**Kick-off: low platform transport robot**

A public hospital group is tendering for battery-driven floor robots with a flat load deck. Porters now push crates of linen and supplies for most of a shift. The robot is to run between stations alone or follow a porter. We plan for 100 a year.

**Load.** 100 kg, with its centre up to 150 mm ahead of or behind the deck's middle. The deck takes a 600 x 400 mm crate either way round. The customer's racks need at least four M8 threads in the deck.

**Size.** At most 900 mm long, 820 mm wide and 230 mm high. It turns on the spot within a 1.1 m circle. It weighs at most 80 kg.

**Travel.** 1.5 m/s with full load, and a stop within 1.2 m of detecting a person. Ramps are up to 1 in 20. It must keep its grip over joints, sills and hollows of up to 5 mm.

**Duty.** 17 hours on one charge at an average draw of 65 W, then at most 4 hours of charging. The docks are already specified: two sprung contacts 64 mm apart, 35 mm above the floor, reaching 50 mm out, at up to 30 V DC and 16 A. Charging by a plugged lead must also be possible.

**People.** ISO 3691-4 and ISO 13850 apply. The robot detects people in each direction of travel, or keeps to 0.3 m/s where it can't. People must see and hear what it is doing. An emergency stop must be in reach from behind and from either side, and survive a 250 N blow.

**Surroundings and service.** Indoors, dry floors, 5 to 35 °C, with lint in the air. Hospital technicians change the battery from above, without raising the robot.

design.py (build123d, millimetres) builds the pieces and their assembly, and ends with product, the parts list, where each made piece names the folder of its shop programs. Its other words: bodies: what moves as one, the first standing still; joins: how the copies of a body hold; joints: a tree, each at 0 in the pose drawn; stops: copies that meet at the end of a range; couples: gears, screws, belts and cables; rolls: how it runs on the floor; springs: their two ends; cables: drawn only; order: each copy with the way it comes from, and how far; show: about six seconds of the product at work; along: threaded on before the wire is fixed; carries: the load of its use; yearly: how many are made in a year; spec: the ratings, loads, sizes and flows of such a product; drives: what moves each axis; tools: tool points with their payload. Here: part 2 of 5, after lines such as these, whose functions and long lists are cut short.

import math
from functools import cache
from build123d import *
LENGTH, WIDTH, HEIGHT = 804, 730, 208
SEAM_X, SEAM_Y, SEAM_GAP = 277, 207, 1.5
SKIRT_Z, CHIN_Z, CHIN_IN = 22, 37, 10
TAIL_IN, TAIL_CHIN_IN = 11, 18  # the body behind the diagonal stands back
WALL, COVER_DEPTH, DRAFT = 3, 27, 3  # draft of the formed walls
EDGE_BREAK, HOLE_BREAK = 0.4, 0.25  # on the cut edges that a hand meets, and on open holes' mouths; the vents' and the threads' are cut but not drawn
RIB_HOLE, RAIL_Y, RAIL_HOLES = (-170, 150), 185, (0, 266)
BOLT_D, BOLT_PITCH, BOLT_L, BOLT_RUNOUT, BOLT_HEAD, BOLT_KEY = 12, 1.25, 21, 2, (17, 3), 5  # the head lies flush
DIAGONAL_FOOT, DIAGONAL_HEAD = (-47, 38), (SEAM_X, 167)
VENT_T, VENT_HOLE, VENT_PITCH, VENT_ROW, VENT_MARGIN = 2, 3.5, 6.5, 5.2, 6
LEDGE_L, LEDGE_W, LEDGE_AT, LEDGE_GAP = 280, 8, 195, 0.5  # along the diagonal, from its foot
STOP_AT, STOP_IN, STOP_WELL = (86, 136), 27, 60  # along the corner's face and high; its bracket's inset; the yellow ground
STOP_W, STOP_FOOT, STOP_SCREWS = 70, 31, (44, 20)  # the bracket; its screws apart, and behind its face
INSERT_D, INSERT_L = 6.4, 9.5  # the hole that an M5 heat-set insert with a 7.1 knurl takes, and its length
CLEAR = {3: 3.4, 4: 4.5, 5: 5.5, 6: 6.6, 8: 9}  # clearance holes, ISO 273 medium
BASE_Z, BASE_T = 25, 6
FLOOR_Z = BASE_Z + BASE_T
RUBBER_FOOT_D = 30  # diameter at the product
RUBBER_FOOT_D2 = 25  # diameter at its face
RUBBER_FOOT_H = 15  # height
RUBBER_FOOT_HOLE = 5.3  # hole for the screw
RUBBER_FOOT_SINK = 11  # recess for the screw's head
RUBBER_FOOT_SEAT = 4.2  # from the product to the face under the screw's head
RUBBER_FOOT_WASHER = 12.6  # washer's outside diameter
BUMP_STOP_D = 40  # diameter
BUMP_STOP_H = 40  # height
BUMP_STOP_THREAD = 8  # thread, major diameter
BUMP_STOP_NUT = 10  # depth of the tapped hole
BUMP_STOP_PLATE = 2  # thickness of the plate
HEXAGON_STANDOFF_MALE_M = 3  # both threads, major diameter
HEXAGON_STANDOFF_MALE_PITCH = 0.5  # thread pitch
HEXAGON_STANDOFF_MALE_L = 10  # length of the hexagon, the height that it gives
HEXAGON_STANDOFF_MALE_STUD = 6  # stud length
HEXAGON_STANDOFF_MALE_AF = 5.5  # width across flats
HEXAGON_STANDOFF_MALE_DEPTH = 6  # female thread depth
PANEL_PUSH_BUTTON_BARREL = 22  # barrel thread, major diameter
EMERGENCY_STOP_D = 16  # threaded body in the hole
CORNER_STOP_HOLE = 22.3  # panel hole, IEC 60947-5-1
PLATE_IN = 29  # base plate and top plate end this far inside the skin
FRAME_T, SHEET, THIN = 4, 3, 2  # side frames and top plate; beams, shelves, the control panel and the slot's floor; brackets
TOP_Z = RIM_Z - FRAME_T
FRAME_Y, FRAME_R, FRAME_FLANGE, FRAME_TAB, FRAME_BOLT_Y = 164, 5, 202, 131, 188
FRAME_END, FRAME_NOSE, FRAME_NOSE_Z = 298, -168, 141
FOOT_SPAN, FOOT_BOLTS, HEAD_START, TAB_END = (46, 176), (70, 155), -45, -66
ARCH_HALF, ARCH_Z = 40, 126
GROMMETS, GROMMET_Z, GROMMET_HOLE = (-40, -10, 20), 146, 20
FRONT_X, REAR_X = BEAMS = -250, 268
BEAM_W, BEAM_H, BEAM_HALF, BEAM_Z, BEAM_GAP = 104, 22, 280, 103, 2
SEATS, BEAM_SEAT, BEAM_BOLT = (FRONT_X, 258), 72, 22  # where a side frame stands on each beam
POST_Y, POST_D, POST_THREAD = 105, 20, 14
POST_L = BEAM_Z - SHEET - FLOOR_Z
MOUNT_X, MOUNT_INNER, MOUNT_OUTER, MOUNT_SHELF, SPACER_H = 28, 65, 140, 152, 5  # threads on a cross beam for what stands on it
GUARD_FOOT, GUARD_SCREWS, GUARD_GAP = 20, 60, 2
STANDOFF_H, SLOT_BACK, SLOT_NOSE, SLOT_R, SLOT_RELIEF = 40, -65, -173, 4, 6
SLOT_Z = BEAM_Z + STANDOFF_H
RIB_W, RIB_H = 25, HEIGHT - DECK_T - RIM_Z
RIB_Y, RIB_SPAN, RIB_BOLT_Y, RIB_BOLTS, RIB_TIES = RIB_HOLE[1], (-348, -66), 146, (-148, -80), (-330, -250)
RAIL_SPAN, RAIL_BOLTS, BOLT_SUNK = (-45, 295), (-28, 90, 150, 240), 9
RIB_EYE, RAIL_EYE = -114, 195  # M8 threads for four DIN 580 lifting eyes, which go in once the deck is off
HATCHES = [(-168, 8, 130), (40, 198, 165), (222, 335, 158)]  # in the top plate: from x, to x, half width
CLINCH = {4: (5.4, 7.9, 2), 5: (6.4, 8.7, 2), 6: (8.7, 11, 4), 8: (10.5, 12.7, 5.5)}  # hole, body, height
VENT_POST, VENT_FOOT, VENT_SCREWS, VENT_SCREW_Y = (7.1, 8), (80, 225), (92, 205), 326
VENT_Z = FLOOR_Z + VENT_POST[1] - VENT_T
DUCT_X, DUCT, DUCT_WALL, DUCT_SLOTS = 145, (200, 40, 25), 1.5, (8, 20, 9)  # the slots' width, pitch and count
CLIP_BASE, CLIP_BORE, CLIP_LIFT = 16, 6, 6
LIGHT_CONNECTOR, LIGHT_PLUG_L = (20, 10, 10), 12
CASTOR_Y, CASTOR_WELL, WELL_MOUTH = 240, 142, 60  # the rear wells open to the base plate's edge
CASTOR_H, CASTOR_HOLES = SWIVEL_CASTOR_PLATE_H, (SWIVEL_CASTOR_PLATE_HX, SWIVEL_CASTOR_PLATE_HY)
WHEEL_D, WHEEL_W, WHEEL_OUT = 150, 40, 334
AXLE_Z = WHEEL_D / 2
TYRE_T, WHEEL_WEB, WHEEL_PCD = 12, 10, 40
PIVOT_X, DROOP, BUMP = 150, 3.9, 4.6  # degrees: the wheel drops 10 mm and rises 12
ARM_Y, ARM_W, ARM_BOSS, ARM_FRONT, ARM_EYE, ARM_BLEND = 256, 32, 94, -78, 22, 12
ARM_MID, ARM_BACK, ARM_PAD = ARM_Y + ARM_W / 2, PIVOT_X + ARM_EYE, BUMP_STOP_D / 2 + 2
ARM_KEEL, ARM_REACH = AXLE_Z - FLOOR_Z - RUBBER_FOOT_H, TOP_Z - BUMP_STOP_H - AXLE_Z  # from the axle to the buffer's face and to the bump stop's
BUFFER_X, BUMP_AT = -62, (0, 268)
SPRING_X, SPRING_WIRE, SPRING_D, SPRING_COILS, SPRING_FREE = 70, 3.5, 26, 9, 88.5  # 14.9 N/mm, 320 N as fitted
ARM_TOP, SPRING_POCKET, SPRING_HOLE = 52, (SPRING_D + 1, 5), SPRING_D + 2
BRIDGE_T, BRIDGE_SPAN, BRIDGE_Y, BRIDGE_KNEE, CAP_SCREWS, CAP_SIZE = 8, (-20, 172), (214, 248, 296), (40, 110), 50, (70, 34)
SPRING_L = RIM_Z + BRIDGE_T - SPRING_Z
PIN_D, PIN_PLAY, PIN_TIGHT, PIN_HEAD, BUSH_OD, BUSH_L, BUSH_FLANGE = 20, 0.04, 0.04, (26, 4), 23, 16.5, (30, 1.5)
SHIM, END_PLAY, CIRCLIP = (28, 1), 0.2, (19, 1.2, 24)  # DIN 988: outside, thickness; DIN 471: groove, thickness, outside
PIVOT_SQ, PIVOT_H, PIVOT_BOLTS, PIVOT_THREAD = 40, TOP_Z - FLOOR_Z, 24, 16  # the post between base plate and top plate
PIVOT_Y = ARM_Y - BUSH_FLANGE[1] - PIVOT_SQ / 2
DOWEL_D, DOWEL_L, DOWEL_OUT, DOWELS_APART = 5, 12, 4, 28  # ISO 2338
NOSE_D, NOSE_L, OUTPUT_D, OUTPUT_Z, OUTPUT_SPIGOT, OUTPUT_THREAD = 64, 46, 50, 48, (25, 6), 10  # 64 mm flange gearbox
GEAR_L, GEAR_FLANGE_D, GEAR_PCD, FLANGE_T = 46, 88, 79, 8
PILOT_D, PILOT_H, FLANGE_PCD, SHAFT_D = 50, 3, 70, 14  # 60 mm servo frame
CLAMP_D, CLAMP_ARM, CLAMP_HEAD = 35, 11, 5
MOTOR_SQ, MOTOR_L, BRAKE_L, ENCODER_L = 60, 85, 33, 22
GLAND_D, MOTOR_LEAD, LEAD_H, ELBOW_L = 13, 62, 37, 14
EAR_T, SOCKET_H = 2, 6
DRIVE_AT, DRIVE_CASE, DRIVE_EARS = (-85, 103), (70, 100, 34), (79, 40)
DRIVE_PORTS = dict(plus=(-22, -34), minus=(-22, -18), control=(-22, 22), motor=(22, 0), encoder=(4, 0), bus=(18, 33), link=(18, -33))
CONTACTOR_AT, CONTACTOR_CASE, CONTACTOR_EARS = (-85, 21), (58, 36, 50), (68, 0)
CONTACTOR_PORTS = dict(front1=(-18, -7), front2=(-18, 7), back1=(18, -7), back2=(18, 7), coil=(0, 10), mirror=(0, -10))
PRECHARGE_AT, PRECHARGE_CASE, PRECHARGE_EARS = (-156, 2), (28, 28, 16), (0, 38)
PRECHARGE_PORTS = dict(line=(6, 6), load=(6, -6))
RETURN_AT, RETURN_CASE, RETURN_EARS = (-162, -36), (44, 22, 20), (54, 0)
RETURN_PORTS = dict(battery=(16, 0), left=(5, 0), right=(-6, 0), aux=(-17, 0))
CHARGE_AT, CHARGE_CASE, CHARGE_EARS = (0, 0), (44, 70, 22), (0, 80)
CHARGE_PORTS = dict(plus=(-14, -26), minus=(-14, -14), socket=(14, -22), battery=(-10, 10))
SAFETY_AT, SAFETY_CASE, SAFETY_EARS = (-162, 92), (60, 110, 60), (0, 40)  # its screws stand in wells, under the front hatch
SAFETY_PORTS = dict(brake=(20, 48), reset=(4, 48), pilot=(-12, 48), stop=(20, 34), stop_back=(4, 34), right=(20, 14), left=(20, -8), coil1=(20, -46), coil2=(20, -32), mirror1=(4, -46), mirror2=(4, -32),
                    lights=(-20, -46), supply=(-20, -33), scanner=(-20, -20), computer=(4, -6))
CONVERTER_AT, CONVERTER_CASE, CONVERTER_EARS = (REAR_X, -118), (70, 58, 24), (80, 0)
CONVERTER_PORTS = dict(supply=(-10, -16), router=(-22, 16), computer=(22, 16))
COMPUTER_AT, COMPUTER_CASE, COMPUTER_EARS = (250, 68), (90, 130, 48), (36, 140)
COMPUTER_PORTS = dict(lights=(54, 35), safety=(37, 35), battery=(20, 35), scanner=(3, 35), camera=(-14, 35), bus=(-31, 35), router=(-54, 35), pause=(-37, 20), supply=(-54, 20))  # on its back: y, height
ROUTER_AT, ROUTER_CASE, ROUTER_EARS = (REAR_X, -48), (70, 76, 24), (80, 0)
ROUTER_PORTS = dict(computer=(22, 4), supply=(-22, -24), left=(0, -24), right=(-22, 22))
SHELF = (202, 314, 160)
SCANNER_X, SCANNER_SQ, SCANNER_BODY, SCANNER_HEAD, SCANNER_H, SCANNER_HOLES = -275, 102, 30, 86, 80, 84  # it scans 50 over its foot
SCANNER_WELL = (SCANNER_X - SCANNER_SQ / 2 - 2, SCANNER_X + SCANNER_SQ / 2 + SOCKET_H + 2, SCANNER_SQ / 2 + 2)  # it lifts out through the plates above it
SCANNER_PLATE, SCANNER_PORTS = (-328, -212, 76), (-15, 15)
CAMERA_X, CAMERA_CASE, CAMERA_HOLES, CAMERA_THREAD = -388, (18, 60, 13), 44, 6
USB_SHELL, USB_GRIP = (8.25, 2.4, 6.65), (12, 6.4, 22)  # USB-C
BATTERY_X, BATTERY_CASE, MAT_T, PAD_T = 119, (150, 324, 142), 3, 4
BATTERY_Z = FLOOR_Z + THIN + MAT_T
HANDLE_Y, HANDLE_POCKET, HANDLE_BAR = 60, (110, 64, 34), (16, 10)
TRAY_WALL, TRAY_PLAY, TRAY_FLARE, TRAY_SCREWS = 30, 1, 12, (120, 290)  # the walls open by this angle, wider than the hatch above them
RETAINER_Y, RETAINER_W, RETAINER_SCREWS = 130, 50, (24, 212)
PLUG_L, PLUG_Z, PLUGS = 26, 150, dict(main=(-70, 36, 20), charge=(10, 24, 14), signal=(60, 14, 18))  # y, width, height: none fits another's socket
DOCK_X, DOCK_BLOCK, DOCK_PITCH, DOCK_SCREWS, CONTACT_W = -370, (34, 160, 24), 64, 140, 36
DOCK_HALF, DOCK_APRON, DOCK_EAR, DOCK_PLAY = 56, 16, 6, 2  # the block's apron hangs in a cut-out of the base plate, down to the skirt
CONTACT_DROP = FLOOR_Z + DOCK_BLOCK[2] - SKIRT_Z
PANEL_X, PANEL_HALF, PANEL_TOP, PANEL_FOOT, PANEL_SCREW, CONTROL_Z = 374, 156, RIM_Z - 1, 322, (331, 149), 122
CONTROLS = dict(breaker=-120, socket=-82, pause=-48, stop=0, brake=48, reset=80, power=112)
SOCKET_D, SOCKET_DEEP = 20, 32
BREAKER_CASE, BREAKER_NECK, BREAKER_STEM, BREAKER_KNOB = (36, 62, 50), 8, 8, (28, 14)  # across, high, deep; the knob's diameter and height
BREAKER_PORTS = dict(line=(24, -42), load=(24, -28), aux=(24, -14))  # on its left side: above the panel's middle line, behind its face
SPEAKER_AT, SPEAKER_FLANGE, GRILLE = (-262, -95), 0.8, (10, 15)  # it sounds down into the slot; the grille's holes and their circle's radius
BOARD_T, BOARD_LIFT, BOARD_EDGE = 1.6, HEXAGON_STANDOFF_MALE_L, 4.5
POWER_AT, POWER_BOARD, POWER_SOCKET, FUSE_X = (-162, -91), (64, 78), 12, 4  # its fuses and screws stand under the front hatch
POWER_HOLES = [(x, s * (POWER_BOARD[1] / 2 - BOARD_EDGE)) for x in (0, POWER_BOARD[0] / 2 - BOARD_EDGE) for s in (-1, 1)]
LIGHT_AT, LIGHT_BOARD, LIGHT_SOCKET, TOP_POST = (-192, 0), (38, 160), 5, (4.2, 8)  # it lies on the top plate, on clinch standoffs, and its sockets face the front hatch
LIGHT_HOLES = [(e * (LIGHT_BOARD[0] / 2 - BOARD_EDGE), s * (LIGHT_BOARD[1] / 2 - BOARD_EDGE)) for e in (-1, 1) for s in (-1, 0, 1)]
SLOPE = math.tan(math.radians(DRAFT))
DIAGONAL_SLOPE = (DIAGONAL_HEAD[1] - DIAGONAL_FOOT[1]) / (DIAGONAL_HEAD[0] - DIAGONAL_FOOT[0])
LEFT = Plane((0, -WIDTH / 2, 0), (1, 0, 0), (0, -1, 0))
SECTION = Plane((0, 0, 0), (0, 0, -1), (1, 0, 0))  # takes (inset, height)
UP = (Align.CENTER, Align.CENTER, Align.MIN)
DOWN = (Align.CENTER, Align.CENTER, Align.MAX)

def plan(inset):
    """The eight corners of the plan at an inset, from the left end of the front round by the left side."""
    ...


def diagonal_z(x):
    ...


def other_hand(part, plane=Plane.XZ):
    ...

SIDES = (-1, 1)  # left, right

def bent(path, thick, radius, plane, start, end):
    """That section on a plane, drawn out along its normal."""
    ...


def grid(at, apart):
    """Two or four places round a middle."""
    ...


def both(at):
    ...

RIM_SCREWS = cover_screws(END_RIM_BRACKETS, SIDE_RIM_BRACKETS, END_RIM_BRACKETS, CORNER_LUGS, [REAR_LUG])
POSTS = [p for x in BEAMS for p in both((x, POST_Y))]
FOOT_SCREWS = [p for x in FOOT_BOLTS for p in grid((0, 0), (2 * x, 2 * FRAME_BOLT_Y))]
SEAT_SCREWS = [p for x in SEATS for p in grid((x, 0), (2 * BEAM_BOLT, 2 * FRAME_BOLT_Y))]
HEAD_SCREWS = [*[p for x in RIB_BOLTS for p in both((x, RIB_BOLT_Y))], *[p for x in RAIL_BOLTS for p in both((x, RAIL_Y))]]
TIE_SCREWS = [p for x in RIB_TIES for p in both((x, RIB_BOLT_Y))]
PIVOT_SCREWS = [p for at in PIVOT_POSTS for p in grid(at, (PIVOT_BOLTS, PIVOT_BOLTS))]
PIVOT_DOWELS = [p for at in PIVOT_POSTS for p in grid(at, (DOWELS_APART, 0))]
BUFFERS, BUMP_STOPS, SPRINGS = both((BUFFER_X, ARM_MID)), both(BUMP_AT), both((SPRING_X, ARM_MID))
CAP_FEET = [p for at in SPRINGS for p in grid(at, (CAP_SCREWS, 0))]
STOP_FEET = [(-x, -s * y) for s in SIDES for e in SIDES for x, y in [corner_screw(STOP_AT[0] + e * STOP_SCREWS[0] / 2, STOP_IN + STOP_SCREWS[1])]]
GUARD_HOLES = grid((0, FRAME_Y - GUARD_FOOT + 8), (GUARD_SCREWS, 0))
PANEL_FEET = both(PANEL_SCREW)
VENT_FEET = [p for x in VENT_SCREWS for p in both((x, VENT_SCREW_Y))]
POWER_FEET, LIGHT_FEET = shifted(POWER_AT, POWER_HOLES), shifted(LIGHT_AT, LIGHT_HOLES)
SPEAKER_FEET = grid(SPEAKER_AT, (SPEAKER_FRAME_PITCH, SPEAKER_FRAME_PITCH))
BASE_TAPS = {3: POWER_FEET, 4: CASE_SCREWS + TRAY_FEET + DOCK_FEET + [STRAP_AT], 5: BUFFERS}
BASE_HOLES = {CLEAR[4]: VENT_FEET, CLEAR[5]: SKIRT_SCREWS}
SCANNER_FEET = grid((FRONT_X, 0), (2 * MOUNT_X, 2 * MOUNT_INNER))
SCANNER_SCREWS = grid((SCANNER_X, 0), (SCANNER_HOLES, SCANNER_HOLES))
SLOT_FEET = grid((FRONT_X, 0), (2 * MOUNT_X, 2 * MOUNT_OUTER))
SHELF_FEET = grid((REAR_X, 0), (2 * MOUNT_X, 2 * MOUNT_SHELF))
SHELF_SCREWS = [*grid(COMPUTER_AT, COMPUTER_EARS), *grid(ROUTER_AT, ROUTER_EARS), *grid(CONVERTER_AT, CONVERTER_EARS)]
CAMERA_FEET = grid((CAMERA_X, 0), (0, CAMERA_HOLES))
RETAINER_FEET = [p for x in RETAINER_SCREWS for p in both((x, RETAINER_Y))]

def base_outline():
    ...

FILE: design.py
def make_base_plate(edge=EDGE_BREAK):
    outline = base_outline()
    with BuildPart() as plate:
        extrude(outline, amount=BASE_T)
        if edge:
            chamfer(plate.faces().filter_by(Plane.XY).edges(), edge)
        for d, places in ((CLEAR[6], FOOT_SCREWS + PIVOT_SCREWS + POSTS), *BASE_HOLES.items(), *BASE_TAPS.items()):
            with Locations(*places):
                Hole(d / 2)
        with Locations(*[(*p, BASE_T) for p in PIVOT_DOWELS]):
            CounterSinkHole((DOWEL_D + 0.03) / 2, DOWEL_D / 2 + 0.5, counter_sink_angle=90)
    return plate.part


@cache
def make_right_frame():
    bend, y = FRAME_T + FRAME_R, FRAME_Y + FRAME_T / 2
    low, step, top = FLOOR_Z + bend, BEAM_Z + bend, TOP_Z - bend
    front, rear = FRONT_X + BEAM_W / 2 + BEAM_GAP, REAR_X - BEAM_W / 2 - BEAM_GAP
    inner = [(-ARCH_HALF, ARCH_Z), (ARCH_HALF, ARCH_Z), (rear, step), (front, step), (FRAME_NOSE, FRAME_NOSE_Z)]
    flanges = [*[(low + 1, FLOOR_Z + FRAME_T / 2, FRAME_FLANGE, *sorted(e * x for x in FOOT_SPAN)) for e in SIDES],
               *[(step + 1, BEAM_Z + FRAME_T / 2, FRAME_FLANGE, x - BEAM_SEAT / 2, x + BEAM_SEAT / 2) for x in SEATS],
               (top - 1, TOP_Z - FRAME_T / 2, FRAME_FLANGE, HEAD_START, FRAME_END), (top - 1, TOP_Z - FRAME_T / 2, FRAME_TAB, FRAME_NOSE, TAB_END)]
    flanges = [bent([(y, root), (y, z), (tip, z)], FRAME_T, FRAME_R, Plane.YZ, a, b) for root, z, tip, a, b in flanges]
    with BuildPart() as frame:
        with BuildSketch(Plane.XZ.offset(-FRAME_Y)) as web:
            Polygon((front, low), (-ARCH_HALF, low), inner[0], inner[1], (ARCH_HALF, low), (rear, low), inner[2], (FRAME_END, step), (FRAME_END, top),
                    (FRAME_NOSE, top), inner[4], (-FRAME_END, FRAME_NOSE_Z), (-FRAME_END, step), inner[3], align=None)
            fillet([web.vertices().sort_by_distance(p)[0] for p in inner], 2)
            with Locations(*[(x, GROMMET_Z) for x in GROMMETS]):
                Circle(GROMMET_HOLE / 2, mode=Mode.SUBTRACT)
        extrude(amount=-FRAME_T)
        add(flanges)
        for z, places in ((FLOOR_Z, FOOT_SCREWS), (BEAM_Z, SEAT_SCREWS), (TOP_Z, HEAD_SCREWS)):
            with Locations(*[(*p, z) for p in places if p[1] > 0]):
                Hole(CLINCH[6][0] / 2, FRAME_T + 1)
    return frame.part


def make_left_frame():
    return other_hand(make_right_frame())


def beam(seat, mounts):
    """It reaches out over two castors, which are bolted up into its nuts."""
    x = (BEAM_W - SHEET) / 2
    channel = bent([(-x, -BEAM_H), (-x, -SHEET / 2), (x, -SHEET / 2), (x, -BEAM_H)], SHEET, SHEET, Plane.XZ, -BEAM_HALF, BEAM_HALF)
    with BuildPart() as piece:
        add(channel)
        with Locations(*both((0, POST_Y)), *grid((seat, 0), (2 * BEAM_BOLT, 2 * FRAME_BOLT_Y))):
            Hole(CLEAR[6] / 2)
        for y in mounts:
            with GridLocations(2 * MOUNT_X, 2 * y, 2, 2):
                Hole(CLINCH[4][0] / 2)
        with Locations(*both((0, CASTOR_Y))), GridLocations(*CASTOR_HOLES, 2, 2):
            Hole(CLINCH[8][0] / 2)
    return piece.part


def make_cross_beam():
    return beam(SEATS[0] - FRONT_X, (MOUNT_INNER, MOUNT_OUTER))


def make_rear_beam():
    return beam(SEATS[1] - REAR_X, (MOUNT_SHELF,))


def make_splash_guard():
    """Carries a side frame's wall on under a beam, between the castor and the electrics."""
    y, z, shoulder = FRAME_Y + THIN / 2, FLOOR_Z + THIN / 2, BEAM_Z - BEAM_H - GUARD_GAP
    angle = bent([(FRAME_Y - GUARD_FOOT, z), (y, z), (y, BEAM_Z - SHEET - GUARD_GAP)], THIN, THIN, Plane.YZ, -BEAM_W / 2, BEAM_W / 2)
    with BuildPart() as guard:
        add(angle)
        with Locations(*[(e * BEAM_W / 2, y, shoulder) for e in SIDES]):  # room for the beam's flanges
            Box(2 * (SHEET + GUARD_GAP), 2 * THIN, BEAM_H, align=UP, mode=Mode.SUBTRACT)
        with Locations(*GUARD_HOLES):
            Hole(CLEAR[4] / 2)
    return guard.part


def turned(*profile):
    """A round piece from its (diameter, height) corners."""
    with BuildPart() as piece:
        with BuildSketch(Plane.XZ):
            Polygon(*[(d / 2, z) for d, z in profile], align=None)
        revolve(axis=Axis.Z)
    return piece.part


def tube(bore, outside, high, lead=0):
    if not lead:
        return turned((bore, 0), (outside, 0), (outside, high), (bore, high))
    return turned((bore, 0), (outside - 2 * lead, 0), (outside, lead), (outside, high - lead), (outside - 2 * lead, high), (bore, high))


def tapped_hole(d, pitch, deep):
    """A blind thread going down from z = 0, with the core drill's run-out."""
    core, end = round(d - pitch, 1), deep + 3 * pitch
    return turned((0, 0), (d, 0), (d, -deep), (core, -deep), (core, -end), (0, -end - 0.3 * core))


def make_beam_post():
    blank, thread = tube(0, POST_D, POST_L, 0.5), tapped_hole(6, 1, POST_THREAD)
    with BuildPart() as post:
        add(blank)
        with Locations((0, 0, POST_L)), Locations(Location()):
            add(thread, mode=Mode.SUBTRACT)
        add(thread, rotation=(180, 0, 0), mode=Mode.SUBTRACT)
    return post.part


def top_outline():
    with BuildSketch() as outline:
        Polygon(*plan(PLATE_IN), align=None)
        for start, end, half in (*HATCHES, SCANNER_WELL):
            with Locations(((start + end) / 2, 0)):
                RectangleRounded(end - start, 2 * half, 4, mode=Mode.SUBTRACT)
        with Locations((PANEL_X, 0)):  # this edge backs the control panel
            Rectangle(2 * SHEET + 1, 2 * PANEL_HALF + 4, mode=Mode.SUBTRACT)
        with Locations(SPEAKER_AT):
            Circle(GRILLE[0] / 2, mode=Mode.SUBTRACT)
            with PolarLocations(GRILLE[1], 6):
                Circle(GRILLE[0] / 2, mode=Mode.SUBTRACT)
    return outline.sketch


def make_top_plate(edge=EDGE_BREAK):
    outline = top_outline()
    with BuildPart() as plate:
        extrude(outline, amount=FRAME_T)
        if edge:
            chamfer(plate.faces().filter_by(Plane.XY).edges(), edge)
        for d, places in ((CLEAR[5], STOP_FEET), (CLEAR[6], HEAD_SCREWS + PIVOT_SCREWS + CAP_FEET), (CLEAR[8], BUMP_STOPS), (SPRING_HOLE + 2, SPRINGS),
                          (CLINCH[6][0], TIE_SCREWS), (CLINCH[5][0], RIM_SCREWS + RETAINER_FEET), (TOP_POST[0], LIGHT_FEET + SPEAKER_FEET)):
            with Locations(*places):
                Hole(d / 2)
    return plate.part


def make_slot_floor():
    """The black floor of the scanner's slot; its back walls leave the scanner 244 degrees, of which the field uses 240."""
    nose, side = plan(COVER_DEPTH + 1)[:2]
    wing, middle, high = FRAME_Y + FRAME_T + 2, FRAME_Y - 1, TOP_Z - 1 - SLOT_Z
    half = [nose, side, (SLOT_BACK - SLOT_R, side[1]), (SLOT_BACK - SLOT_R, -wing), (SLOT_NOSE - SLOT_RELIEF, -wing), (SLOT_NOSE - SLOT_RELIEF, -middle), (SLOT_NOSE - SLOT_R, -middle)]
    walls = [bent([(x - 2 * SLOT_R, SHEET / 2), (x + SHEET / 2, SHEET / 2), (x + SHEET / 2, high)], SHEET, SLOT_R, Plane.XZ, a, b)
             for x, a, b in ((SLOT_NOSE, -middle, middle), (SLOT_BACK, side[1], -wing), (SLOT_BACK, wing, -side[1]))]
    with BuildPart() as floor:
        with BuildSketch():
            Polygon(*half, *[(x, -y) for x, y in half[::-1]], align=None)
            start, end, well = SCANNER_WELL
            with Locations(((start + end) / 2, 0)):
                RectangleRounded(end - start, 2 * well, 12, mode=Mode.SUBTRACT)
        extrude(amount=SHEET)
        add(walls)
        with Locations(*SLOT_FEET):
            Hole(CLEAR[4] / 2)
    return floor.part


def deck_bar(span, bolts, threads, eye):
    with BuildPart() as piece:
        with Locations((span[0], 0)):
            Box(span[1] - span[0], RIB_W, RIB_H, align=(Align.MIN, Align.CENTER, Align.MAX))
        with Locations(*bolts):
            CounterBoreHole(CLEAR[6] / 2, 5.5, BOLT_SUNK)
        with Locations(*threads):
            Hole(BOLT_D / 2)
        with Locations((eye, 0)):
            Hole(8 / 2)
    return piece.part


def rib_holes(side):
    return [(x, side * (RIB_BOLT_Y - RIB_Y)) for x in RIB_TIES + RIB_BOLTS], [(RIB_HOLE[0], 0)], RIB_EYE


def make_left_rib():
    """Carries the deck where it overhangs the slot, and holds up the top plate's nose with the front rim."""
    return deck_bar(RIB_SPAN, *rib_holes(-1))


def make_right_rib():
    return deck_bar(RIB_SPAN, *rib_holes(1))


def make_deck_rail():
    return deck_bar(RAIL_SPAN, [(x, 0) for x in RAIL_BOLTS], [(x, 0) for x in RAIL_HOLES], RAIL_EYE)


def vent_outline(low, gap=1):
    """The triangle under the side cover's diagonal."""
    end, drop = SEAM_X - SEAM_GAP / 2, (TAIL_IN + VENT_T) * SLOPE + gap
    tip = DIAGONAL_FOOT[0] + (low + 2 + drop - DIAGONAL_FOOT[1]) / DIAGONAL_SLOPE
    return [(tip, low), (end, low), (end, diagonal_z(end) - drop), (tip, low + 2)]


def vent_rows():
    """Each row of vent holes: its height, its last hole and how many."""
    rows, z = [], VENT_Z + 11
    while True:
        last = SEAM_X - VENT_MARGIN - len(rows) % 2 * VENT_PITCH / 2
        first = DIAGONAL_FOOT[0] + (z + VENT_MARGIN + 1 - DIAGONAL_FOOT[1]) / DIAGONAL_SLOPE
        if last < first:
            return rows
        rows.append((z, last, int((last - first) / VENT_PITCH) + 1))
        z += VENT_ROW


@cache
def make_left_vent():
    face, y = LEFT.offset(-TAIL_IN), TAIL_IN + VENT_T / 2 - WIDTH / 2
    (tip, _), (end, _), top, nose = vent_outline(VENT_Z)
    a, b, root = *VENT_FOOT, VENT_Z + 2 * VENT_T
    foot = bent([(y, root + 1), (y, VENT_Z + VENT_T / 2), (8 - VENT_SCREW_Y, VENT_Z + VENT_T / 2)], VENT_T, VENT_T, Plane.YZ, a, b)
    rim = Wire.make_polygon([(tip, VENT_Z), (a - 2, VENT_Z), (a - 2, root + 1), (a, root + 1), (b, root + 1), (b + 2, root + 1), (b + 2, VENT_Z), (end, VENT_Z), top, nose])  # a relief at each end of the bend
    holes = [Wire.make_circle(VENT_HOLE / 2, Plane((last - k * VENT_PITCH, z, 0))) for z, last, count in vent_rows() for k in range(count)]
    with BuildPart() as panel:
        extrude(face * Face(rim, holes), amount=-VENT_T, dir=face.z_dir)
        add(foot)
        with Locations(*[(*p, VENT_Z) for p in VENT_FEET if p[1] < 0]):
            Hole(VENT_POST[0] / 2, 2 * VENT_T)
    return panel.part


def make_right_vent():
    return other_hand(make_left_vent())


def make_filter_mat():
    with BuildPart() as mat:
        with BuildSketch():
            Polygon(*vent_outline(VENT_Z + 7, LEDGE_W + 2), align=None)
        extrude(amount=MAT_T / 2, both=True)
    return mat.part


def flat_plate(start, end, half, thick, holes):
    with BuildPart() as plate:
        with BuildSketch():
            with Locations(((start + end) / 2, 0)):
                RectangleRounded(end - start, 2 * half, 5)
        extrude(amount=thick)
        for d, places in holes:
            with Locations(*places):
                Hole(d / 2)
    return plate.part


def make_scanner_plate():
    """Its tongue carries the camera."""
    (start, end, half), tip, tongue = SCANNER_PLATE, CAMERA_X - CAMERA_CASE[0] / 2 + 1, CAMERA_CASE[1] / 2
    side = [(tip, tongue), (start, tongue), (start, half), (end, half)]
    with BuildPart() as plate:
        with BuildSketch() as outline:
            Polygon(*[(x, -y) for x, y in side], *side[::-1], align=None)
            fillet(outline.vertices(), 5)
        extrude(amount=SHEET)
        for d, places in ((CLEAR[3], CAMERA_FEET), (CLEAR[4], SCANNER_FEET), (CLINCH[5][0], SCANNER_SCREWS)):
            with Locations(*places):
                Hole(d / 2)
    return plate.part


def make_computer_shelf():
    return flat_plate(*SHELF, SHEET, [(CLEAR[4], SHELF_FEET), (CLINCH[4][0], SHELF_SCREWS)])


def make_battery_retainer():
    return flat_plate(RETAINER_SCREWS[0] - 12, RETAINER_SCREWS[1] + 12, RETAINER_W / 2, SHEET, [(CLEAR[5], [(x, 0) for x in RETAINER_SCREWS])])


def make_battery_pad():
    """Rubber, 4 thick in a gap of 3: each retainer bows over it like a leaf spring, from screws close by a side frame. The two press the battery down with 300 to 450 N."""
    return flat_plate(-BATTERY_CASE[0] / 2 + 15, BATTERY_CASE[0] / 2 - 15, RETAINER_W / 2 - 5, PAD_T, [])


def make_battery_mat():
    return flat_plate(3 - BATTERY_CASE[0] / 2, BATTERY_CASE[0] / 2 - 3, BATTERY_CASE[1] / 2 - 4, MAT_T, [(12, grid((0, 0), TRAY_SCREWS))])


def make_battery_tray():
    x, half = (BATTERY_CASE[0] + THIN) / 2 + TRAY_PLAY, BATTERY_CASE[1] / 2 - 2
    lip = x + TRAY_WALL * math.tan(math.radians(TRAY_FLARE))
    channel = bent([(-lip, TRAY_WALL + THIN / 2), (-x, THIN / 2), (x, THIN / 2), (lip, TRAY_WALL + THIN / 2)], THIN, THIN, Plane.XZ, -half, half)
    with BuildPart() as tray:
        add(channel)
        with GridLocations(*TRAY_SCREWS, 2, 2):
            Hole(CLEAR[4] / 2)
    return tray.part


PANEL = Plane((PANEL_X, 0, CONTROL_Z), (0, 1, 0), (1, 0, 0))


def make_control_panel():
    x, z = PANEL_X - SHEET / 2, FLOOR_Z + SHEET / 2
    angle = bent([(PANEL_FOOT, z), (x, z), (x, PANEL_TOP)], SHEET, SHEET, Plane.XZ, -PANEL_HALF, PANEL_HALF)
    with BuildPart() as panel:
        add(angle)
        for name, y in CONTROLS.items():
            with Locations(PANEL.location * Pos(y, 0)):
                Hole(({"stop": EMERGENCY_STOP_D, "socket": SOCKET_D}.get(name, PANEL_PUSH_BUTTON_BARREL) + 0.2) / 2, 2 * SHEET)
        with Locations(*PANEL_FEET):
            Hole(CLEAR[4] / 2)
    return panel.part


def make_stop_bracket():
    """It hangs under the top plate; its face, at z = 0, is the yellow ground of a corner's emergency stop."""
    top, (apart, back) = TOP_Z - STOP_AT[1], STOP_SCREWS
    angle = bent([(SHEET / 2, -STOP_W / 2), (SHEET / 2, top - SHEET / 2), (STOP_FOOT, top - SHEET / 2)], SHEET, SHEET, SECTION, -STOP_W / 2, STOP_W / 2)
    with BuildPart() as bracket:
        add(angle)
        Hole(CORNER_STOP_HOLE / 2, 2 * SHEET)
        with Locations(Location((0, top, -back), (-90, 0, 0))), GridLocations(apart, 0, 2, 1):
            Hole(CLINCH[5][0] / 2, 2 * SHEET)
    return bracket.part


def make_dock_block():
    """Holds the two charging contacts behind the front cover's notch, and backs them for their whole height."""
    long, wide, high = DOCK_BLOCK
    with BuildPart() as block:
        Box(long, 2 * DOCK_HALF, high, align=UP)
        chamfer(block.edges().filter_by(Axis.Y).group_by(Axis.Z)[-1].sort_by(Axis.X)[0], THIN)
        Box(long, wide, DOCK_EAR, align=UP)
        with Locations((-long / 2, 0)):
            Box(DOCK_APRON, 2 * DOCK_HALF, FLOOR_Z - SKIRT_Z, align=(Align.MIN, Align.CENTER, Align.MAX))
        with Locations((0, 0, high)):  # ribs keep the contacts from turning
            with Locations(*[(THIN, s * DOCK_PITCH / 2 + e * (CONTACT_W / 2 + 2.3)) for s in SIDES for e in SIDES]):
                Box(long - 2 * THIN, 4, THIN, align=UP)
            with GridLocations(0, DOCK_PITCH, 1, 2):
                Hole(INSERT_D / 2, INSERT_L + 2)
        with GridLocations(0, DOCK_SCREWS, 1, 2):
            Hole(CLEAR[4] / 2)
    return block.part


def make_dock_contact():
    x = -(DOCK_BLOCK[0] + THIN) / 2
    angle = bent([(x, -CONTACT_DROP), (x, THIN / 2), (DOCK_BLOCK[0] / 2, THIN / 2)], THIN, THIN, Plane.XZ, -CONTACT_W / 2, CONTACT_W / 2)
    with BuildPart() as contact:
        add(angle)
        Hole(CLEAR[5] / 2)
    return contact.part


def circuit_board(size, holes):
    with BuildPart() as board:
        with BuildSketch():
            Rectangle(*size)
            with Locations(*holes):
                Circle(1.6, mode=Mode.SUBTRACT)
        extrude(amount=BOARD_T)
    return board.part


def make_power_board():
    return circuit_board(POWER_BOARD, POWER_HOLES)


def make_light_board():
    return circuit_board(LIGHT_BOARD, LIGHT_HOLES)


# ---------------------------------------------------------------- Drive modules

def arm_outline():
    """From the side, about the axle. At the ends of the swing its nose lies flat on the buffer, and its pad on the bump stop."""
    def stop_face(x, angle, high):
        return x, (x - PIVOT_X) * math.tan(math.radians(angle)) + high / math.cos(math.radians(angle))

    nose, pad = stop_face(ARM_FRONT, -DROOP, -ARM_KEEL), stop_face(-ARM_PAD, BUMP, ARM_REACH)
    ridge = PIVOT_X + (ARM_TOP - ARM_REACH / math.cos(math.radians(BUMP))) / math.tan(math.radians(BUMP))
    with BuildSketch() as outline:
        Polygon(nose, stop_face(0, -DROOP, -ARM_KEEL), (0, -ARM_EYE), (ARM_BACK, -ARM_EYE), (ARM_BACK, ARM_EYE), (SPRING_X + SPRING_D, ARM_TOP), (ridge, ARM_TOP), pad, (ARM_FRONT, 0), align=None)
        Circle(ARM_BOSS / 2)
        fillet([v for v in outline.vertices() if abs(math.hypot(v.X, v.Y) - ARM_BOSS / 2) < 0.01], ARM_BLEND)
        fillet(outline.vertices().group_by(Axis.X)[-1], ARM_EYE - 2)
        fillet(outline.vertices().group_by(Axis.X)[0], 2)
    return outline.sketch


def make_swing_arm():
    """One piece for both sides: all that crosses it goes right through."""
    outline, half, (pocket, deep) = arm_outline(), ARM_W / 2, SPRING_POCKET
    bores = {x: turned((0, -half), (d + 1, -half), (d, 0.5 - half), (d, half - 0.5), (d + 1, half), (0, half)) for x, d in ((0, NOSE_D), (PIVOT_X, BUSH_OD))}
    seat = turned((0, 0), (pocket + 1, 0), (pocket, -0.5), (pocket, -deep), (0, -deep))
    with BuildPart() as arm:
        extrude(outline, amount=half, both=True)
        for x, bore in bores.items():
            with Locations((x, 0)):
                add(bore, mode=Mode.SUBTRACT)
        with PolarLocations(GEAR_PCD / 2, 4, 45):
            Hole(CLEAR[5] / 2)
        with Locations(Location((SPRING_X, ARM_TOP, 0), (-90, 0, 0))):  # the spring's seat
            add(seat, mode=Mode.SUBTRACT)
    return arm.part


BRIDGE_HOLES = {CLEAR[6]: grid((PIVOT_X, PIVOT_Y), (PIVOT_BOLTS, PIVOT_BOLTS))}
BRIDGE_TAPS = {6: grid((SPRING_X, ARM_MID), (CAP_SCREWS, 0))}


def make_spring_bridge():
    """Bolted through the top plate to the pivot post, it takes the spring's and the bump stop's push. The left one lies the other way up."""
    (start, end), (inner, middle, outer), (near, far) = BRIDGE_SPAN, BRIDGE_Y, BRIDGE_KNEE
    with BuildPart() as bridge:
        with BuildSketch() as outline:
            Polygon((start, middle), (near, middle), (far, inner), (end, inner), (end, ARM_Y), (far, outer), (start, outer), align=None)
            fillet(outline.vertices(), 6)
        extrude(amount=BRIDGE_T / 2, both=True)
        for d, places in (*BRIDGE_HOLES.items(), *BRIDGE_TAPS.items(), (CLEAR[8], [BUMP_AT]), (SPRING_HOLE, [(SPRING_X, ARM_MID)])):
            with Locations(*places):
                Hole(d / 2)
    return bridge.part


def make_spring_cap():
    """Its two screws are long enough to draw the spring down from its free length, and to let it go."""
    return flat_plate(-CAP_SIZE[0] / 2, CAP_SIZE[0] / 2, CAP_SIZE[1] / 2, SHEET, [(CLEAR[6], grid((0, 0), (CAP_SCREWS, 0)))])


def make_drive_spring():
    return tube(SPRING_D - 2 * SPRING_WIRE, SPRING_D, SPRING_L)


DOWEL_SEAT = (DOWEL_D - 0.02, DOWEL_D - 0.2, DOWEL_L - DOWEL_OUT)  # reamed, drilled, deep


def make_pivot_post():
    thread, (reamed, drilled, deep) = tapped_hole(6, 1, PIVOT_THREAD), DOWEL_SEAT
    seat = turned((0, 0), (reamed, 0), (reamed, deep), (drilled, deep), (0, deep + 0.3 * drilled))
    with BuildPart() as post:
        Box(PIVOT_SQ, PIVOT_SQ, PIVOT_H, align=UP)
        with Locations(Location((0, -PIVOT_SQ / 2, AXLE_Z - FLOOR_Z), (90, 0, 0))):  # the pin is pressed in from this side
            CounterSinkHole(PIN_D / 2, PIN_D / 2 + 0.5, PIVOT_SQ, 90)
        with Locations(Rot(180, 0, 0), Pos(0, 0, PIVOT_H)), GridLocations(PIVOT_BOLTS, PIVOT_BOLTS, 2, 2):
            add(thread, mode=Mode.SUBTRACT)
        with GridLocations(DOWELS_APART, 0, 2, 1):  # the dowels set the wheel straight
            add(seat, mode=Mode.SUBTRACT)
    return post.part


SHIM_AT = PIVOT_SQ + ARM_W + 2 * BUSH_FLANGE[1] + END_PLAY  # from the pin's head


def pin_profile():
    seat, d, (groove, clip, _), (head, high), at = PIN_D + PIN_TIGHT, PIN_D - PIN_PLAY, CIRCLIP, PIN_HEAD, SHIM_AT + SHIM[1]
    return [(head - 1, -high), (head, 0.5 - high), (head, 0), (seat, 0), (seat, PIVOT_SQ - 2), (d, PIVOT_SQ - 1), (d, at), (groove, at), (groove, at + clip + 0.1), (d, at + clip + 0.1), (d, at + 3), (d - 2, at + 4)]


def make_pivot_pin():
    profile = pin_profile()
    return turned((0, profile[0][1]), *profile, (0, profile[-1][1]))


# ---------------------------------------------------------------- Bought parts and units

CAP_HEADS = {3: (5.5, 2.5), 4: (7, 3), 5: (8.5, 4), 6: (10, 5), 8: (13, 6)}  # ISO 4762: head, key
BUTTON_HEADS = {3: (5.7, 1.65, 2), 4: (7.6, 2.2, 2.5), 5: (9.5, 2.75, 3), 6: (10.5, 3.3, 4), 8: (14, 4.4, 5)}  # ISO 7380: head, height, key


def screw(head, d, long, key):
    high = head[-1][1]
    blank = turned((0, -long), (0.8 * d, -long), (d, 0.1 * d - long), (d, 0), *head, (0, high))
    with BuildPart() as piece:
        add(blank)
        with BuildSketch(Plane.XY.offset(high)):
            RegularPolygon(key / 2, 6, major_radius=False)
        extrude(amount=-0.6 * high, mode=Mode.SUBTRACT)
    return piece.part


@cache
def make_cap_screw(d, long):
    head, key = CAP_HEADS[d]
    return screw([(head, 0), (head, 0.9 * d), (head - 0.2 * d, d)], d, long, key)


@cache
def make_button_screw(d, long):
    head, high, key = BUTTON_HEADS[d]
    return screw([(head, 0), (head, 0.15 * high), (0.9 * head, 0.45 * high), (0.7 * head, 0.8 * high), (0.5 * head, high)], d, long, key)


def hexagon(flats, high, bore):
    with BuildPart() as piece:
        with BuildSketch():
            RegularPolygon(flats / 2, 6, major_radius=False)
            Circle(bore / 2, mode=Mode.SUBTRACT)
        extrude(amount=high)
    return piece.part


@cache
def make_clinch_nut(d):
    """It holds by the sheet that flows into the groove round its shank, which is drawn plain."""
    hole, body, high = CLINCH[d]
    return turned((d, -0.9), (hole, -0.9), (hole, 0), (body, 0), (body, high), (d, high))


def make_insert():
    """Its knurl melts into the plastic, and is drawn at the hole's size."""
    return turned((5, 0), (INSERT_D, 0), (INSERT_D, -INSERT_L), (5, -INSERT_L))


def make_standoff(d, flats, high, stud, deep):
    body = hexagon(flats, high, d)
    with BuildPart() as standoff:
        add(body)
        Cylinder(d / 2, high - deep, align=UP)
        Cylinder(d / 2, stud, align=DOWN)
    return standoff.part


def make_circlip():
    groove, thick, outside = CIRCLIP
    with BuildPart() as clip:
        with BuildSketch():
            Circle(outside / 2)
            with Locations((-(outside + groove) / 4 - 0.6, 0)), GridLocations(0, 6, 1, 2):
                Circle(2.2)
                Circle(0.85, mode=Mode.SUBTRACT)
            Circle(groove / 2, mode=Mode.SUBTRACT)
            Rectangle(outside, 2, align=(Align.MAX, Align.CENTER), mode=Mode.SUBTRACT)
        extrude(amount=thick)
    return clip.part

def make_pivot_bush():
    flange, thick = BUSH_FLANGE
    return turned((PIN_D, thick), (flange, thick), (flange, 0), (BUSH_OD, 0), (BUSH_OD, thick + 0.8 - BUSH_L), (BUSH_OD - 0.6, thick - BUSH_L), (PIN_D, thick - BUSH_L))


def make_rubber_foot_foot():
    with BuildPart() as foot:
        with Locations((0, 0, -RUBBER_FOOT_H / 2)):
            Cone(RUBBER_FOOT_D2 / 2, RUBBER_FOOT_D / 2, RUBBER_FOOT_H)
        fillet(foot.edges().group_by(Axis.Z)[0], 0.08 * RUBBER_FOOT_H + 0.3)
        with Locations((0, 0, -RUBBER_FOOT_H / 2)):
            Cylinder(RUBBER_FOOT_HOLE / 2, RUBBER_FOOT_H, mode=Mode.SUBTRACT)
        with Locations((0, 0, -(RUBBER_FOOT_H + RUBBER_FOOT_SEAT) / 2)):
            Cylinder(RUBBER_FOOT_SINK / 2, RUBBER_FOOT_H - RUBBER_FOOT_SEAT, mode=Mode.SUBTRACT)
        with Locations((0, 0, 0.5 - RUBBER_FOOT_SEAT)):
            Cylinder(RUBBER_FOOT_WASHER / 2, 1, mode=Mode.SUBTRACT)  # the washer, moulded in
    return foot.part


def make_rubber_foot_washer():
    with BuildPart() as washer:
        with Locations((0, 0, 0.5 - RUBBER_FOOT_SEAT)):
            Cylinder(RUBBER_FOOT_WASHER / 2, 1)
            Cylinder(RUBBER_FOOT_HOLE / 2, 1, mode=Mode.SUBTRACT)
    return washer.part


def make_bump_stop_plate():
    """Its closed bush is buried in the rubber."""
    bush = 1.5 * BUMP_STOP_THREAD
    return turned((BUMP_STOP_THREAD, 0), (BUMP_STOP_D, 0), (BUMP_STOP_D, BUMP_STOP_PLATE), (bush, BUMP_STOP_PLATE), (bush, BUMP_STOP_NUT + 1), (0, BUMP_STOP_NUT + 1), (0, BUMP_STOP_NUT), (BUMP_STOP_THREAD, BUMP_STOP_NUT))


def make_bump_stop_rubber():
    plate = make_bump_stop_plate()
    with BuildPart() as rubber:
        Cylinder(BUMP_STOP_D / 2, BUMP_STOP_H, align=UP)
        fillet(rubber.edges().group_by(Axis.Z)[-1], 2)
        add(plate, mode=Mode.SUBTRACT)
        Cylinder(BUMP_STOP_THREAD / 2, BUMP_STOP_NUT, align=UP, mode=Mode.SUBTRACT)
    return rubber.part


def make_hexagon_standoff_male_standoff():
    up, down = (Align.CENTER, Align.CENTER, Align.MIN), (Align.CENTER, Align.CENTER, Align.MAX)
    with BuildPart() as standoff:
        Cylinder(0.59 * HEXAGON_STANDOFF_MALE_AF, HEXAGON_STANDOFF_MALE_L, align=up)
        chamfer(standoff.edges().filter_by(GeomType.CIRCLE), 0.08 * HEXAGON_STANDOFF_MALE_AF)  # turned ends, which cut the hexagon's corners
        with BuildSketch():
            RegularPolygon(HEXAGON_STANDOFF_MALE_AF / 2, 6, major_radius=False, rotation=30)
        extrude(amount=HEXAGON_STANDOFF_MALE_L, mode=Mode.INTERSECT)
        with Locations((0, 0, HEXAGON_STANDOFF_MALE_L)):
            Cylinder(HEXAGON_STANDOFF_MALE_M / 2, HEXAGON_STANDOFF_MALE_DEPTH, align=down, mode=Mode.SUBTRACT)  # female thread, at its major diameter
        Cylinder(HEXAGON_STANDOFF_MALE_M / 2 - 0.65 * HEXAGON_STANDOFF_MALE_PITCH, 1.5 * HEXAGON_STANDOFF_MALE_PITCH, align=down)  # undercut
        with Locations((0, 0, -1.5 * HEXAGON_STANDOFF_MALE_PITCH)):
            Cylinder(HEXAGON_STANDOFF_MALE_M / 2, HEXAGON_STANDOFF_MALE_STUD - 1.5 * HEXAGON_STANDOFF_MALE_PITCH, align=down)  # stud
        chamfer(standoff.edges().group_by(Axis.Z)[0], 0.6 * HEXAGON_STANDOFF_MALE_PITCH)
    return standoff.part


def make_grommet():
    """A snap bushing: four barbed fingers catch behind the sheet."""
    d = GROMMET_HOLE
    blank = turned((d - 3, 0.5), (d - 1, 1.5), (d + 3, 1.5), (d + 3, 0), (d, 0), (d, -FRAME_T), (d + 1, -FRAME_T), (d - 0.6, -FRAME_T - 4), (d - 3, -FRAME_T - 4))
    with BuildPart() as bushing:
        add(blank)
        with PolarLocations(d / 2, 4):
            Box(6, 4, FRAME_T + 4, align=DOWN, mode=Mode.SUBTRACT)
    return bushing.part


def make_wiring_duct():
    """Its back lies on z = 0, and its lid is on."""
    (long, deep, wide), (slot, pitch, count) = DUCT, DUCT_SLOTS
    with BuildPart() as duct:
        Box(long, wide, deep, align=UP)
        with Locations((0, 0, deep / 2)):
            Box(long, wide - 2 * DUCT_WALL, deep - 2 * DUCT_WALL, mode=Mode.SUBTRACT)
            with GridLocations(pitch, 0, count, 1):
                Box(slot, wide, deep - 12, mode=Mode.SUBTRACT)
    return duct.part


def make_cable_clip():
    """It sticks on z = 0 and holds a lead that runs along x."""
    with BuildPart() as clip:
        Box(CLIP_BASE, CLIP_BASE, 2, align=UP)
        with BuildSketch(Plane.YZ):
            with Locations((0, CLIP_LIFT)):
                Circle(CLIP_BORE / 2 + 1.5)
                Circle(CLIP_BORE / 2, mode=Mode.SUBTRACT)
        extrude(amount=2, both=True)
    return clip.part


def make_light_socket():
    """It sticks on z = 0; the harness comes in at -x, and the cover's plug at +x."""
    long, wide, high = LIGHT_CONNECTOR
    with BuildPart() as socket:
        Box(long, wide, high + 1, align=UP)
        with Locations((long / 2, 0, CLIP_LIFT)):
            Box(long, wide - 3, high - 3, mode=Mode.SUBTRACT)
    return socket.part


def make_light_plug():
    long, wide, high = LIGHT_CONNECTOR
    with BuildPart() as plug:
        with Locations((long / 2, 0, CLIP_LIFT)):
            Box(LIGHT_PLUG_L, wide - 1, high - 1, align=(Align.MIN, Align.CENTER, Align.CENTER))
            Box(long / 2 - 1, wide - 3, high - 3, align=(Align.MAX, Align.CENTER, Align.CENTER))
    return plug.part


def make_wheel_centre():
    a, b, web = WHEEL_OUT - ARM_Y - WHEEL_W, WHEEL_OUT - ARM_Y, OUTPUT_Z
    rim, bore = WHEEL_D - 2 * TYRE_T, OUTPUT_SPIGOT[0]
    blank = turned((bore, web), (rim - 16, web), (rim - 10, a), (rim, a), (rim, b), (rim - 10, b), (rim - 16, web + WHEEL_WEB), (bore, web + WHEEL_WEB))
    with BuildPart() as centre:
        add(blank)
        with PolarLocations(WHEEL_PCD / 2, 6):
            Hole(CLEAR[6] / 2)
        with PolarLocations(43, 6, 30):
            Hole(8)
    return centre.part


def make_tyre():
    blank = tube(WHEEL_D - 2 * TYRE_T, WHEEL_D, WHEEL_W)
    with BuildPart() as tyre:
        with Locations((0, 0, WHEEL_OUT - ARM_Y - WHEEL_W)):
            add(blank)
        fillet(tyre.edges().filter_by(GeomType.CIRCLE).sort_by(SortBy.RADIUS)[-2:], 5)
    return tyre.part


def square_case(start, end):
    """A length of the 60 mm frame, with its corners taken off."""
    with BuildPart() as case:
        with BuildSketch(Plane.XY.offset(start)) as outline:
            Rectangle(MOTOR_SQ, MOTOR_SQ)
            chamfer(outline.vertices(), 3)
        extrude(amount=end - start)
    return case.part


CLAMP = Plane((CLAMP_ARM, CLAMP_HEAD, 10 - GEAR_L), (1, 0, 0), (0, 1, 0))  # the seat of the input collar's screw


def make_gearbox_housing():
    """Its mounting flange lies on z = 0, and its nose holds the wheel's bearings; the flange at the other end is the 60 mm servo frame's."""
    nose = NOSE_D - 0.03
    body = turned((0, NOSE_L), (nose - 2, NOSE_L), (nose, NOSE_L - 1), (nose, 0), (GEAR_FLANGE_D, 0), (GEAR_FLANGE_D, -FLANGE_T), (MOTOR_SQ, -FLANGE_T), (MOTOR_SQ, 16 - GEAR_L), (0, 16 - GEAR_L))
    room = turned((0, NOSE_L), (OUTPUT_D + 0.1, NOSE_L), (OUTPUT_D + 0.1, 14), (54, 14), (54, 32 - GEAR_L), (24.1, 32 - GEAR_L), (24.1, 16 - GEAR_L), (CLAMP_D + 4, 16 - GEAR_L), (CLAMP_D + 4, 4 - GEAR_L), (PILOT_D, 4 - GEAR_L), (PILOT_D, -GEAR_L), (0, -GEAR_L))
    flange = square_case(-GEAR_L, 16 - GEAR_L)
    with BuildPart() as housing:
        add([body, flange])
        add(room, mode=Mode.SUBTRACT)
        with PolarLocations(GEAR_PCD / 2, 4, 45):
            Hole(5 / 2, FLANGE_T)
        with Locations((0, 0, -GEAR_L)), PolarLocations(FLANGE_PCD / 2, 4, 45):
            Hole(5 / 2, 16)
        with Locations(CLAMP):  # the key reaches the collar's screw here
            Cylinder(4, MOTOR_SQ / 2, align=UP, mode=Mode.SUBTRACT)
    return housing.part


def make_gearbox_output():
    """The planet carrier ends in the flange that the wheel is screwed to."""
    spigot, top = OUTPUT_SPIGOT[0] - 0.03, OUTPUT_Z + OUTPUT_SPIGOT[1]
    blank = turned((0, top), (spigot - 2, top), (spigot, top - 1), (spigot, OUTPUT_Z), (OUTPUT_D, OUTPUT_Z), (OUTPUT_D, 13.9), (53, 13.9), (53, 32.1 - GEAR_L), (13, 32.1 - GEAR_L), (13, 54 - GEAR_L), (0, 54 - GEAR_L))
    with BuildPart() as carrier:
        add(blank)
        with Locations((0, 0, OUTPUT_Z)), PolarLocations(WHEEL_PCD / 2, 6):
            Hole(6 / 2, OUTPUT_THREAD)
    return carrier.part


def make_gearbox_input():
    """The sun's shaft, with the slit collar that grips the motor's shaft."""
    blank = turned((0, 53.9 - GEAR_L), (12, 53.9 - GEAR_L), (12, 32 - GEAR_L), (24, 32 - GEAR_L), (24, 15 - GEAR_L), (CLAMP_D, 15 - GEAR_L), (CLAMP_D, 5 - GEAR_L), (SHAFT_D, 5 - GEAR_L), (SHAFT_D, 30 - GEAR_L), (0, 30 - GEAR_L))
    with BuildPart() as shaft:
        add(blank)
        with Locations((0, 0, -GEAR_L)):
            Box(CLAMP_D, 1.5, 26, align=(Align.MIN, Align.CENTER, Align.MIN), mode=Mode.SUBTRACT)
        with Locations(CLAMP):
            Hole(4 / 2, CLAMP_D)
            Hole(CLEAR[4] / 2, CLAMP_HEAD)
            Cylinder(3.75, CLAMP_D, align=UP, mode=Mode.SUBTRACT)
    return shaft.part


def make_motor_case():
    """Its flange lies on z = 0, with the shaft toward +z. The lead leaves by an elbow, along the motor, and so passes the side frame's arch."""
    body = square_case(-MOTOR_L, 0)
    room = turned((0, PILOT_H), (15.1, PILOT_H), (15.1, -12), (54, -12), (54, 8 - MOTOR_L), (15.1, 8 - MOTOR_L), (15.1, -MOTOR_L), (0, -MOTOR_L))
    with BuildPart() as case:
        add(body)
        with Locations((0, MOTOR_SQ / 2, -MOTOR_LEAD)):
            Box(GLAND_D + 1, LEAD_H + (GLAND_D + 1 - MOTOR_SQ) / 2, GLAND_D + 1, align=(Align.CENTER, Align.MIN, Align.CENTER))
        with Locations((0, LEAD_H, -MOTOR_LEAD)):
            Cylinder(GLAND_D / 2, ELBOW_L, align=DOWN)
        Cylinder(PILOT_D / 2, PILOT_H, align=UP)
        add(room, mode=Mode.SUBTRACT)
        with PolarLocations(FLANGE_PCD / 2, 4, 45):
            Hole(CLEAR[5] / 2, FLANGE_T)
        with Locations((0, 0, -FLANGE_T)), PolarLocations(FLANGE_PCD / 2 + 4.5, 4, 45):
            Box(19, 30, MOTOR_L, align=DOWN, mode=Mode.SUBTRACT)  # room for the flange's screws
    return case.part


def make_motor_stator():
    return turned((33, -22), (36, -22), (38, -15), (50, -15), (52, -22), (54, -22), (54, -66), (52, -66), (50, -73), (38, -73), (36, -66), (33, -66))


def make_motor_rotor():
    end = MOTOR_L + BRAKE_L + ENCODER_L - 6
    return turned((0, 30), (SHAFT_D - 1, 30), (SHAFT_D, 29.5), (SHAFT_D, PILOT_H), (15, PILOT_H), (15, -12.1), (20, -12.1), (20, -22), (32, -22), (32, -66), (20, -66), (20, 8.1 - MOTOR_L), (15, 8.1 - MOTOR_L), (15, -MOTOR_L), (10, -MOTOR_L), (10, -end), (0, -end))


def make_brake_magnet():
    back = MOTOR_L + BRAKE_L
    return turned((46, -MOTOR_L), (MOTOR_SQ, -MOTOR_L), (MOTOR_SQ, -back), (12, -back), (12, -MOTOR_L - 6), (46, -MOTOR_L - 6))


def make_brake_disc():
    return turned((10, -MOTOR_L - 0.2), (44, -MOTOR_L - 0.2), (44, -MOTOR_L - 5.8), (10, -MOTOR_L - 5.8))


def make_encoder_housing():
    front = MOTOR_L + BRAKE_L
    cup = turned((54, -front), (MOTOR_SQ, -front), (MOTOR_SQ, 2 - front - ENCODER_L), (MOTOR_SQ - 4, -front - ENCODER_L), (0, -front - ENCODER_L), (0, 3 - front - ENCODER_L), (54, 3 - front - ENCODER_L))
    with BuildPart() as housing:
        add(cup)
        with Locations((0, 0, -front - ENCODER_L)):
            Cylinder(GLAND_D / 2, SOCKET_H, align=DOWN)  # the lead's gland
        with Locations((0, 0, 2 - front - ENCODER_L)), PolarLocations(17, 2):
            Box(8, 10, 7, align=UP)  # the two read heads
    return housing.part


def make_encoder_disc():
    at = MOTOR_L + BRAKE_L + 4
    return turned((10, -at), (16, -at), (16, -at - 7), (42, -at - 7), (42, -at - 8), (10, -at - 8))


def cased(size, screws, sockets):
    """A unit in a case, with screw ears at its foot and sockets on its top."""
    long, wide, high = size
    with BuildPart() as unit:
        Box(long, wide, high, align=UP)
        fillet(unit.edges().filter_by(Axis.Z), 3)
        Box(max(long - 6, screws[0] + 9), max(wide - 6, screws[1] + 9), EAR_T, align=UP)
        with Locations(*[(*p, high) for p in grid((0, 0), screws)]):
            CounterBoreHole(CLEAR[4] / 2, 4.2, high - EAR_T, high)
        if sockets:
            with Locations(*[(*p, high) for p in sockets]):
                Box(9, 10, SOCKET_H, align=UP)
    return unit.part


def make_servo_drive():
    return cased(DRIVE_CASE, DRIVE_EARS, DRIVE_PORTS.values())


def make_contactor():
    return cased(CONTACTOR_CASE, CONTACTOR_EARS, CONTACTOR_PORTS.values())


def make_breaker():
    """It hangs behind the panel by its threaded neck; the panel's face is z = 0."""
    wide, high, deep = BREAKER_CASE
    with BuildPart() as breaker:
        with Locations((0, 0, -SHEET)):
            Box(wide, high, deep, align=DOWN)
            fillet(breaker.edges().filter_by(Axis.Z), 1)
            Cylinder(PANEL_PUSH_BUTTON_BARREL / 2, SHEET + BREAKER_NECK, align=UP)
        with Locations((0, 0, BREAKER_NECK)):
            Hole(BREAKER_STEM / 2 + 0.05, 2 * BREAKER_NECK)
        with Locations(*[(-wide / 2, *p) for p in BREAKER_PORTS.values()]):
            Box(2 * SOCKET_H, 10, 9)
    return breaker.part


def make_breaker_handle():
    """Upright it is on; a quarter turn shuts the robot off, and a padlock goes through its blade."""
    d, high = BREAKER_KNOB
    with BuildPart() as handle:
        with Locations((0, 0, BREAKER_NECK + 0.1)):
            Cylinder(BREAKER_STEM / 2, 2 * BREAKER_NECK, align=DOWN)
            Cylinder(d / 2, 3, align=UP)
            Box(6, d - 2, high, align=UP)
        with Locations(Location((0, d / 4, BREAKER_NECK + high - 5), (0, 90, 0))):
            Hole(2.5, 4)
    return handle.part


def make_precharge_resistor():
    return cased(PRECHARGE_CASE, PRECHARGE_EARS, PRECHARGE_PORTS.values())


def make_charge_module():
    return cased(CHARGE_CASE, CHARGE_EARS, CHARGE_PORTS.values())


def make_return_block():
    return cased(RETURN_CASE, RETURN_EARS, RETURN_PORTS.values())


def make_safety_controller():
    return cased(SAFETY_CASE, SAFETY_EARS, SAFETY_PORTS.values())


def make_converter():
    return cased(CONVERTER_CASE, CONVERTER_EARS, CONVERTER_PORTS.values())


def make_router():
    return cased(ROUTER_CASE, ROUTER_EARS, ROUTER_PORTS.values())


def make_computer():
    long, wide, high = COMPUTER_CASE
    case = cased(COMPUTER_CASE, COMPUTER_EARS, ())
    with BuildPart() as computer:
        add(case)
        with Locations((0, 0, high)), GridLocations(0, 8, 1, 15):
            Box(long, 4, 6, align=DOWN, mode=Mode.SUBTRACT)  # cooling fins
        with Locations(*[(long / 2, y, z) for y, z in COMPUTER_PORTS.values()]):
            Box(2 * SOCKET_H, 13, 10)
    return computer.part


def make_scanner_base():
    with BuildPart() as base:
        Box(SCANNER_SQ, SCANNER_SQ, SCANNER_BODY, align=UP)
        fillet(base.edges().filter_by(Axis.Z), 12)
        with GridLocations(SCANNER_HOLES, SCANNER_HOLES, 2, 2):
            Hole(CLEAR[5] / 2)
        with Locations(*[Location((SCANNER_SQ / 2, y, SCANNER_BODY / 2), (0, 90, 0)) for y in SCANNER_PORTS]):
            Cylinder(7, 2 * SOCKET_H)  # M12 sockets
    return base.part


def make_scanner_head():
    return turned((0, SCANNER_BODY), (SCANNER_HEAD, SCANNER_BODY), (SCANNER_HEAD, SCANNER_BODY + 6), (SCANNER_HEAD - 18, SCANNER_BODY + 8), (SCANNER_HEAD - 2, SCANNER_H - 10), (SCANNER_HEAD, SCANNER_H - 10), (SCANNER_HEAD, SCANNER_H - 2), (SCANNER_HEAD - 4, SCANNER_H), (0, SCANNER_H))


CAMERA_SOCKET = Plane((CAMERA_CASE[0] / 2, 0, CAMERA_CASE[2] / 2), (0, 1, 0), (1, 0, 0))


def make_camera():
    long, wide, high = CAMERA_CASE
    with BuildPart() as camera:
        Box(long, wide, high, align=UP)
        fillet(camera.edges().filter_by(Axis.X), 2)
        with Locations(*[Location((-long / 2, y, high / 2), (0, 90, 0)) for y in (-20, 0, 20)]):
            Hole(3.5, 1)  # lenses
        with GridLocations(0, CAMERA_HOLES, 1, 2):
            Hole(3 / 2, CAMERA_THREAD)
        with Locations(CAMERA_SOCKET):
            Box(USB_SHELL[0] - 0.04, USB_SHELL[1] - 0.04, USB_SHELL[2], align=DOWN, mode=Mode.SUBTRACT)
    return camera.part


def make_camera_plug():
    with BuildPart() as plug:
        Box(*USB_GRIP, align=UP)
        fillet(plug.edges().filter_by(Axis.Z), 2)
        Box(*USB_SHELL, align=DOWN)
    return plug.part


def make_battery():
    long, wide, high = BATTERY_CASE
    with BuildPart() as battery:
        Box(long, wide, high, align=UP)
        fillet(battery.edges().filter_by(Axis.Z), 5)
        with Locations(*[(0, s * HANDLE_Y, high) for s in SIDES]):  # a bar across each pocket, for the fingers to close round
            Box(*HANDLE_POCKET, align=DOWN, mode=Mode.SUBTRACT)
            Box(HANDLE_POCKET[0], *HANDLE_BAR, align=DOWN)
        for y, across, tall in PLUGS.values():
            with Locations((-long / 2, y, PLUG_Z - BATTERY_Z)):
                Box(24, across - 6, tall - 6, mode=Mode.SUBTRACT)  # socket
    return battery.part
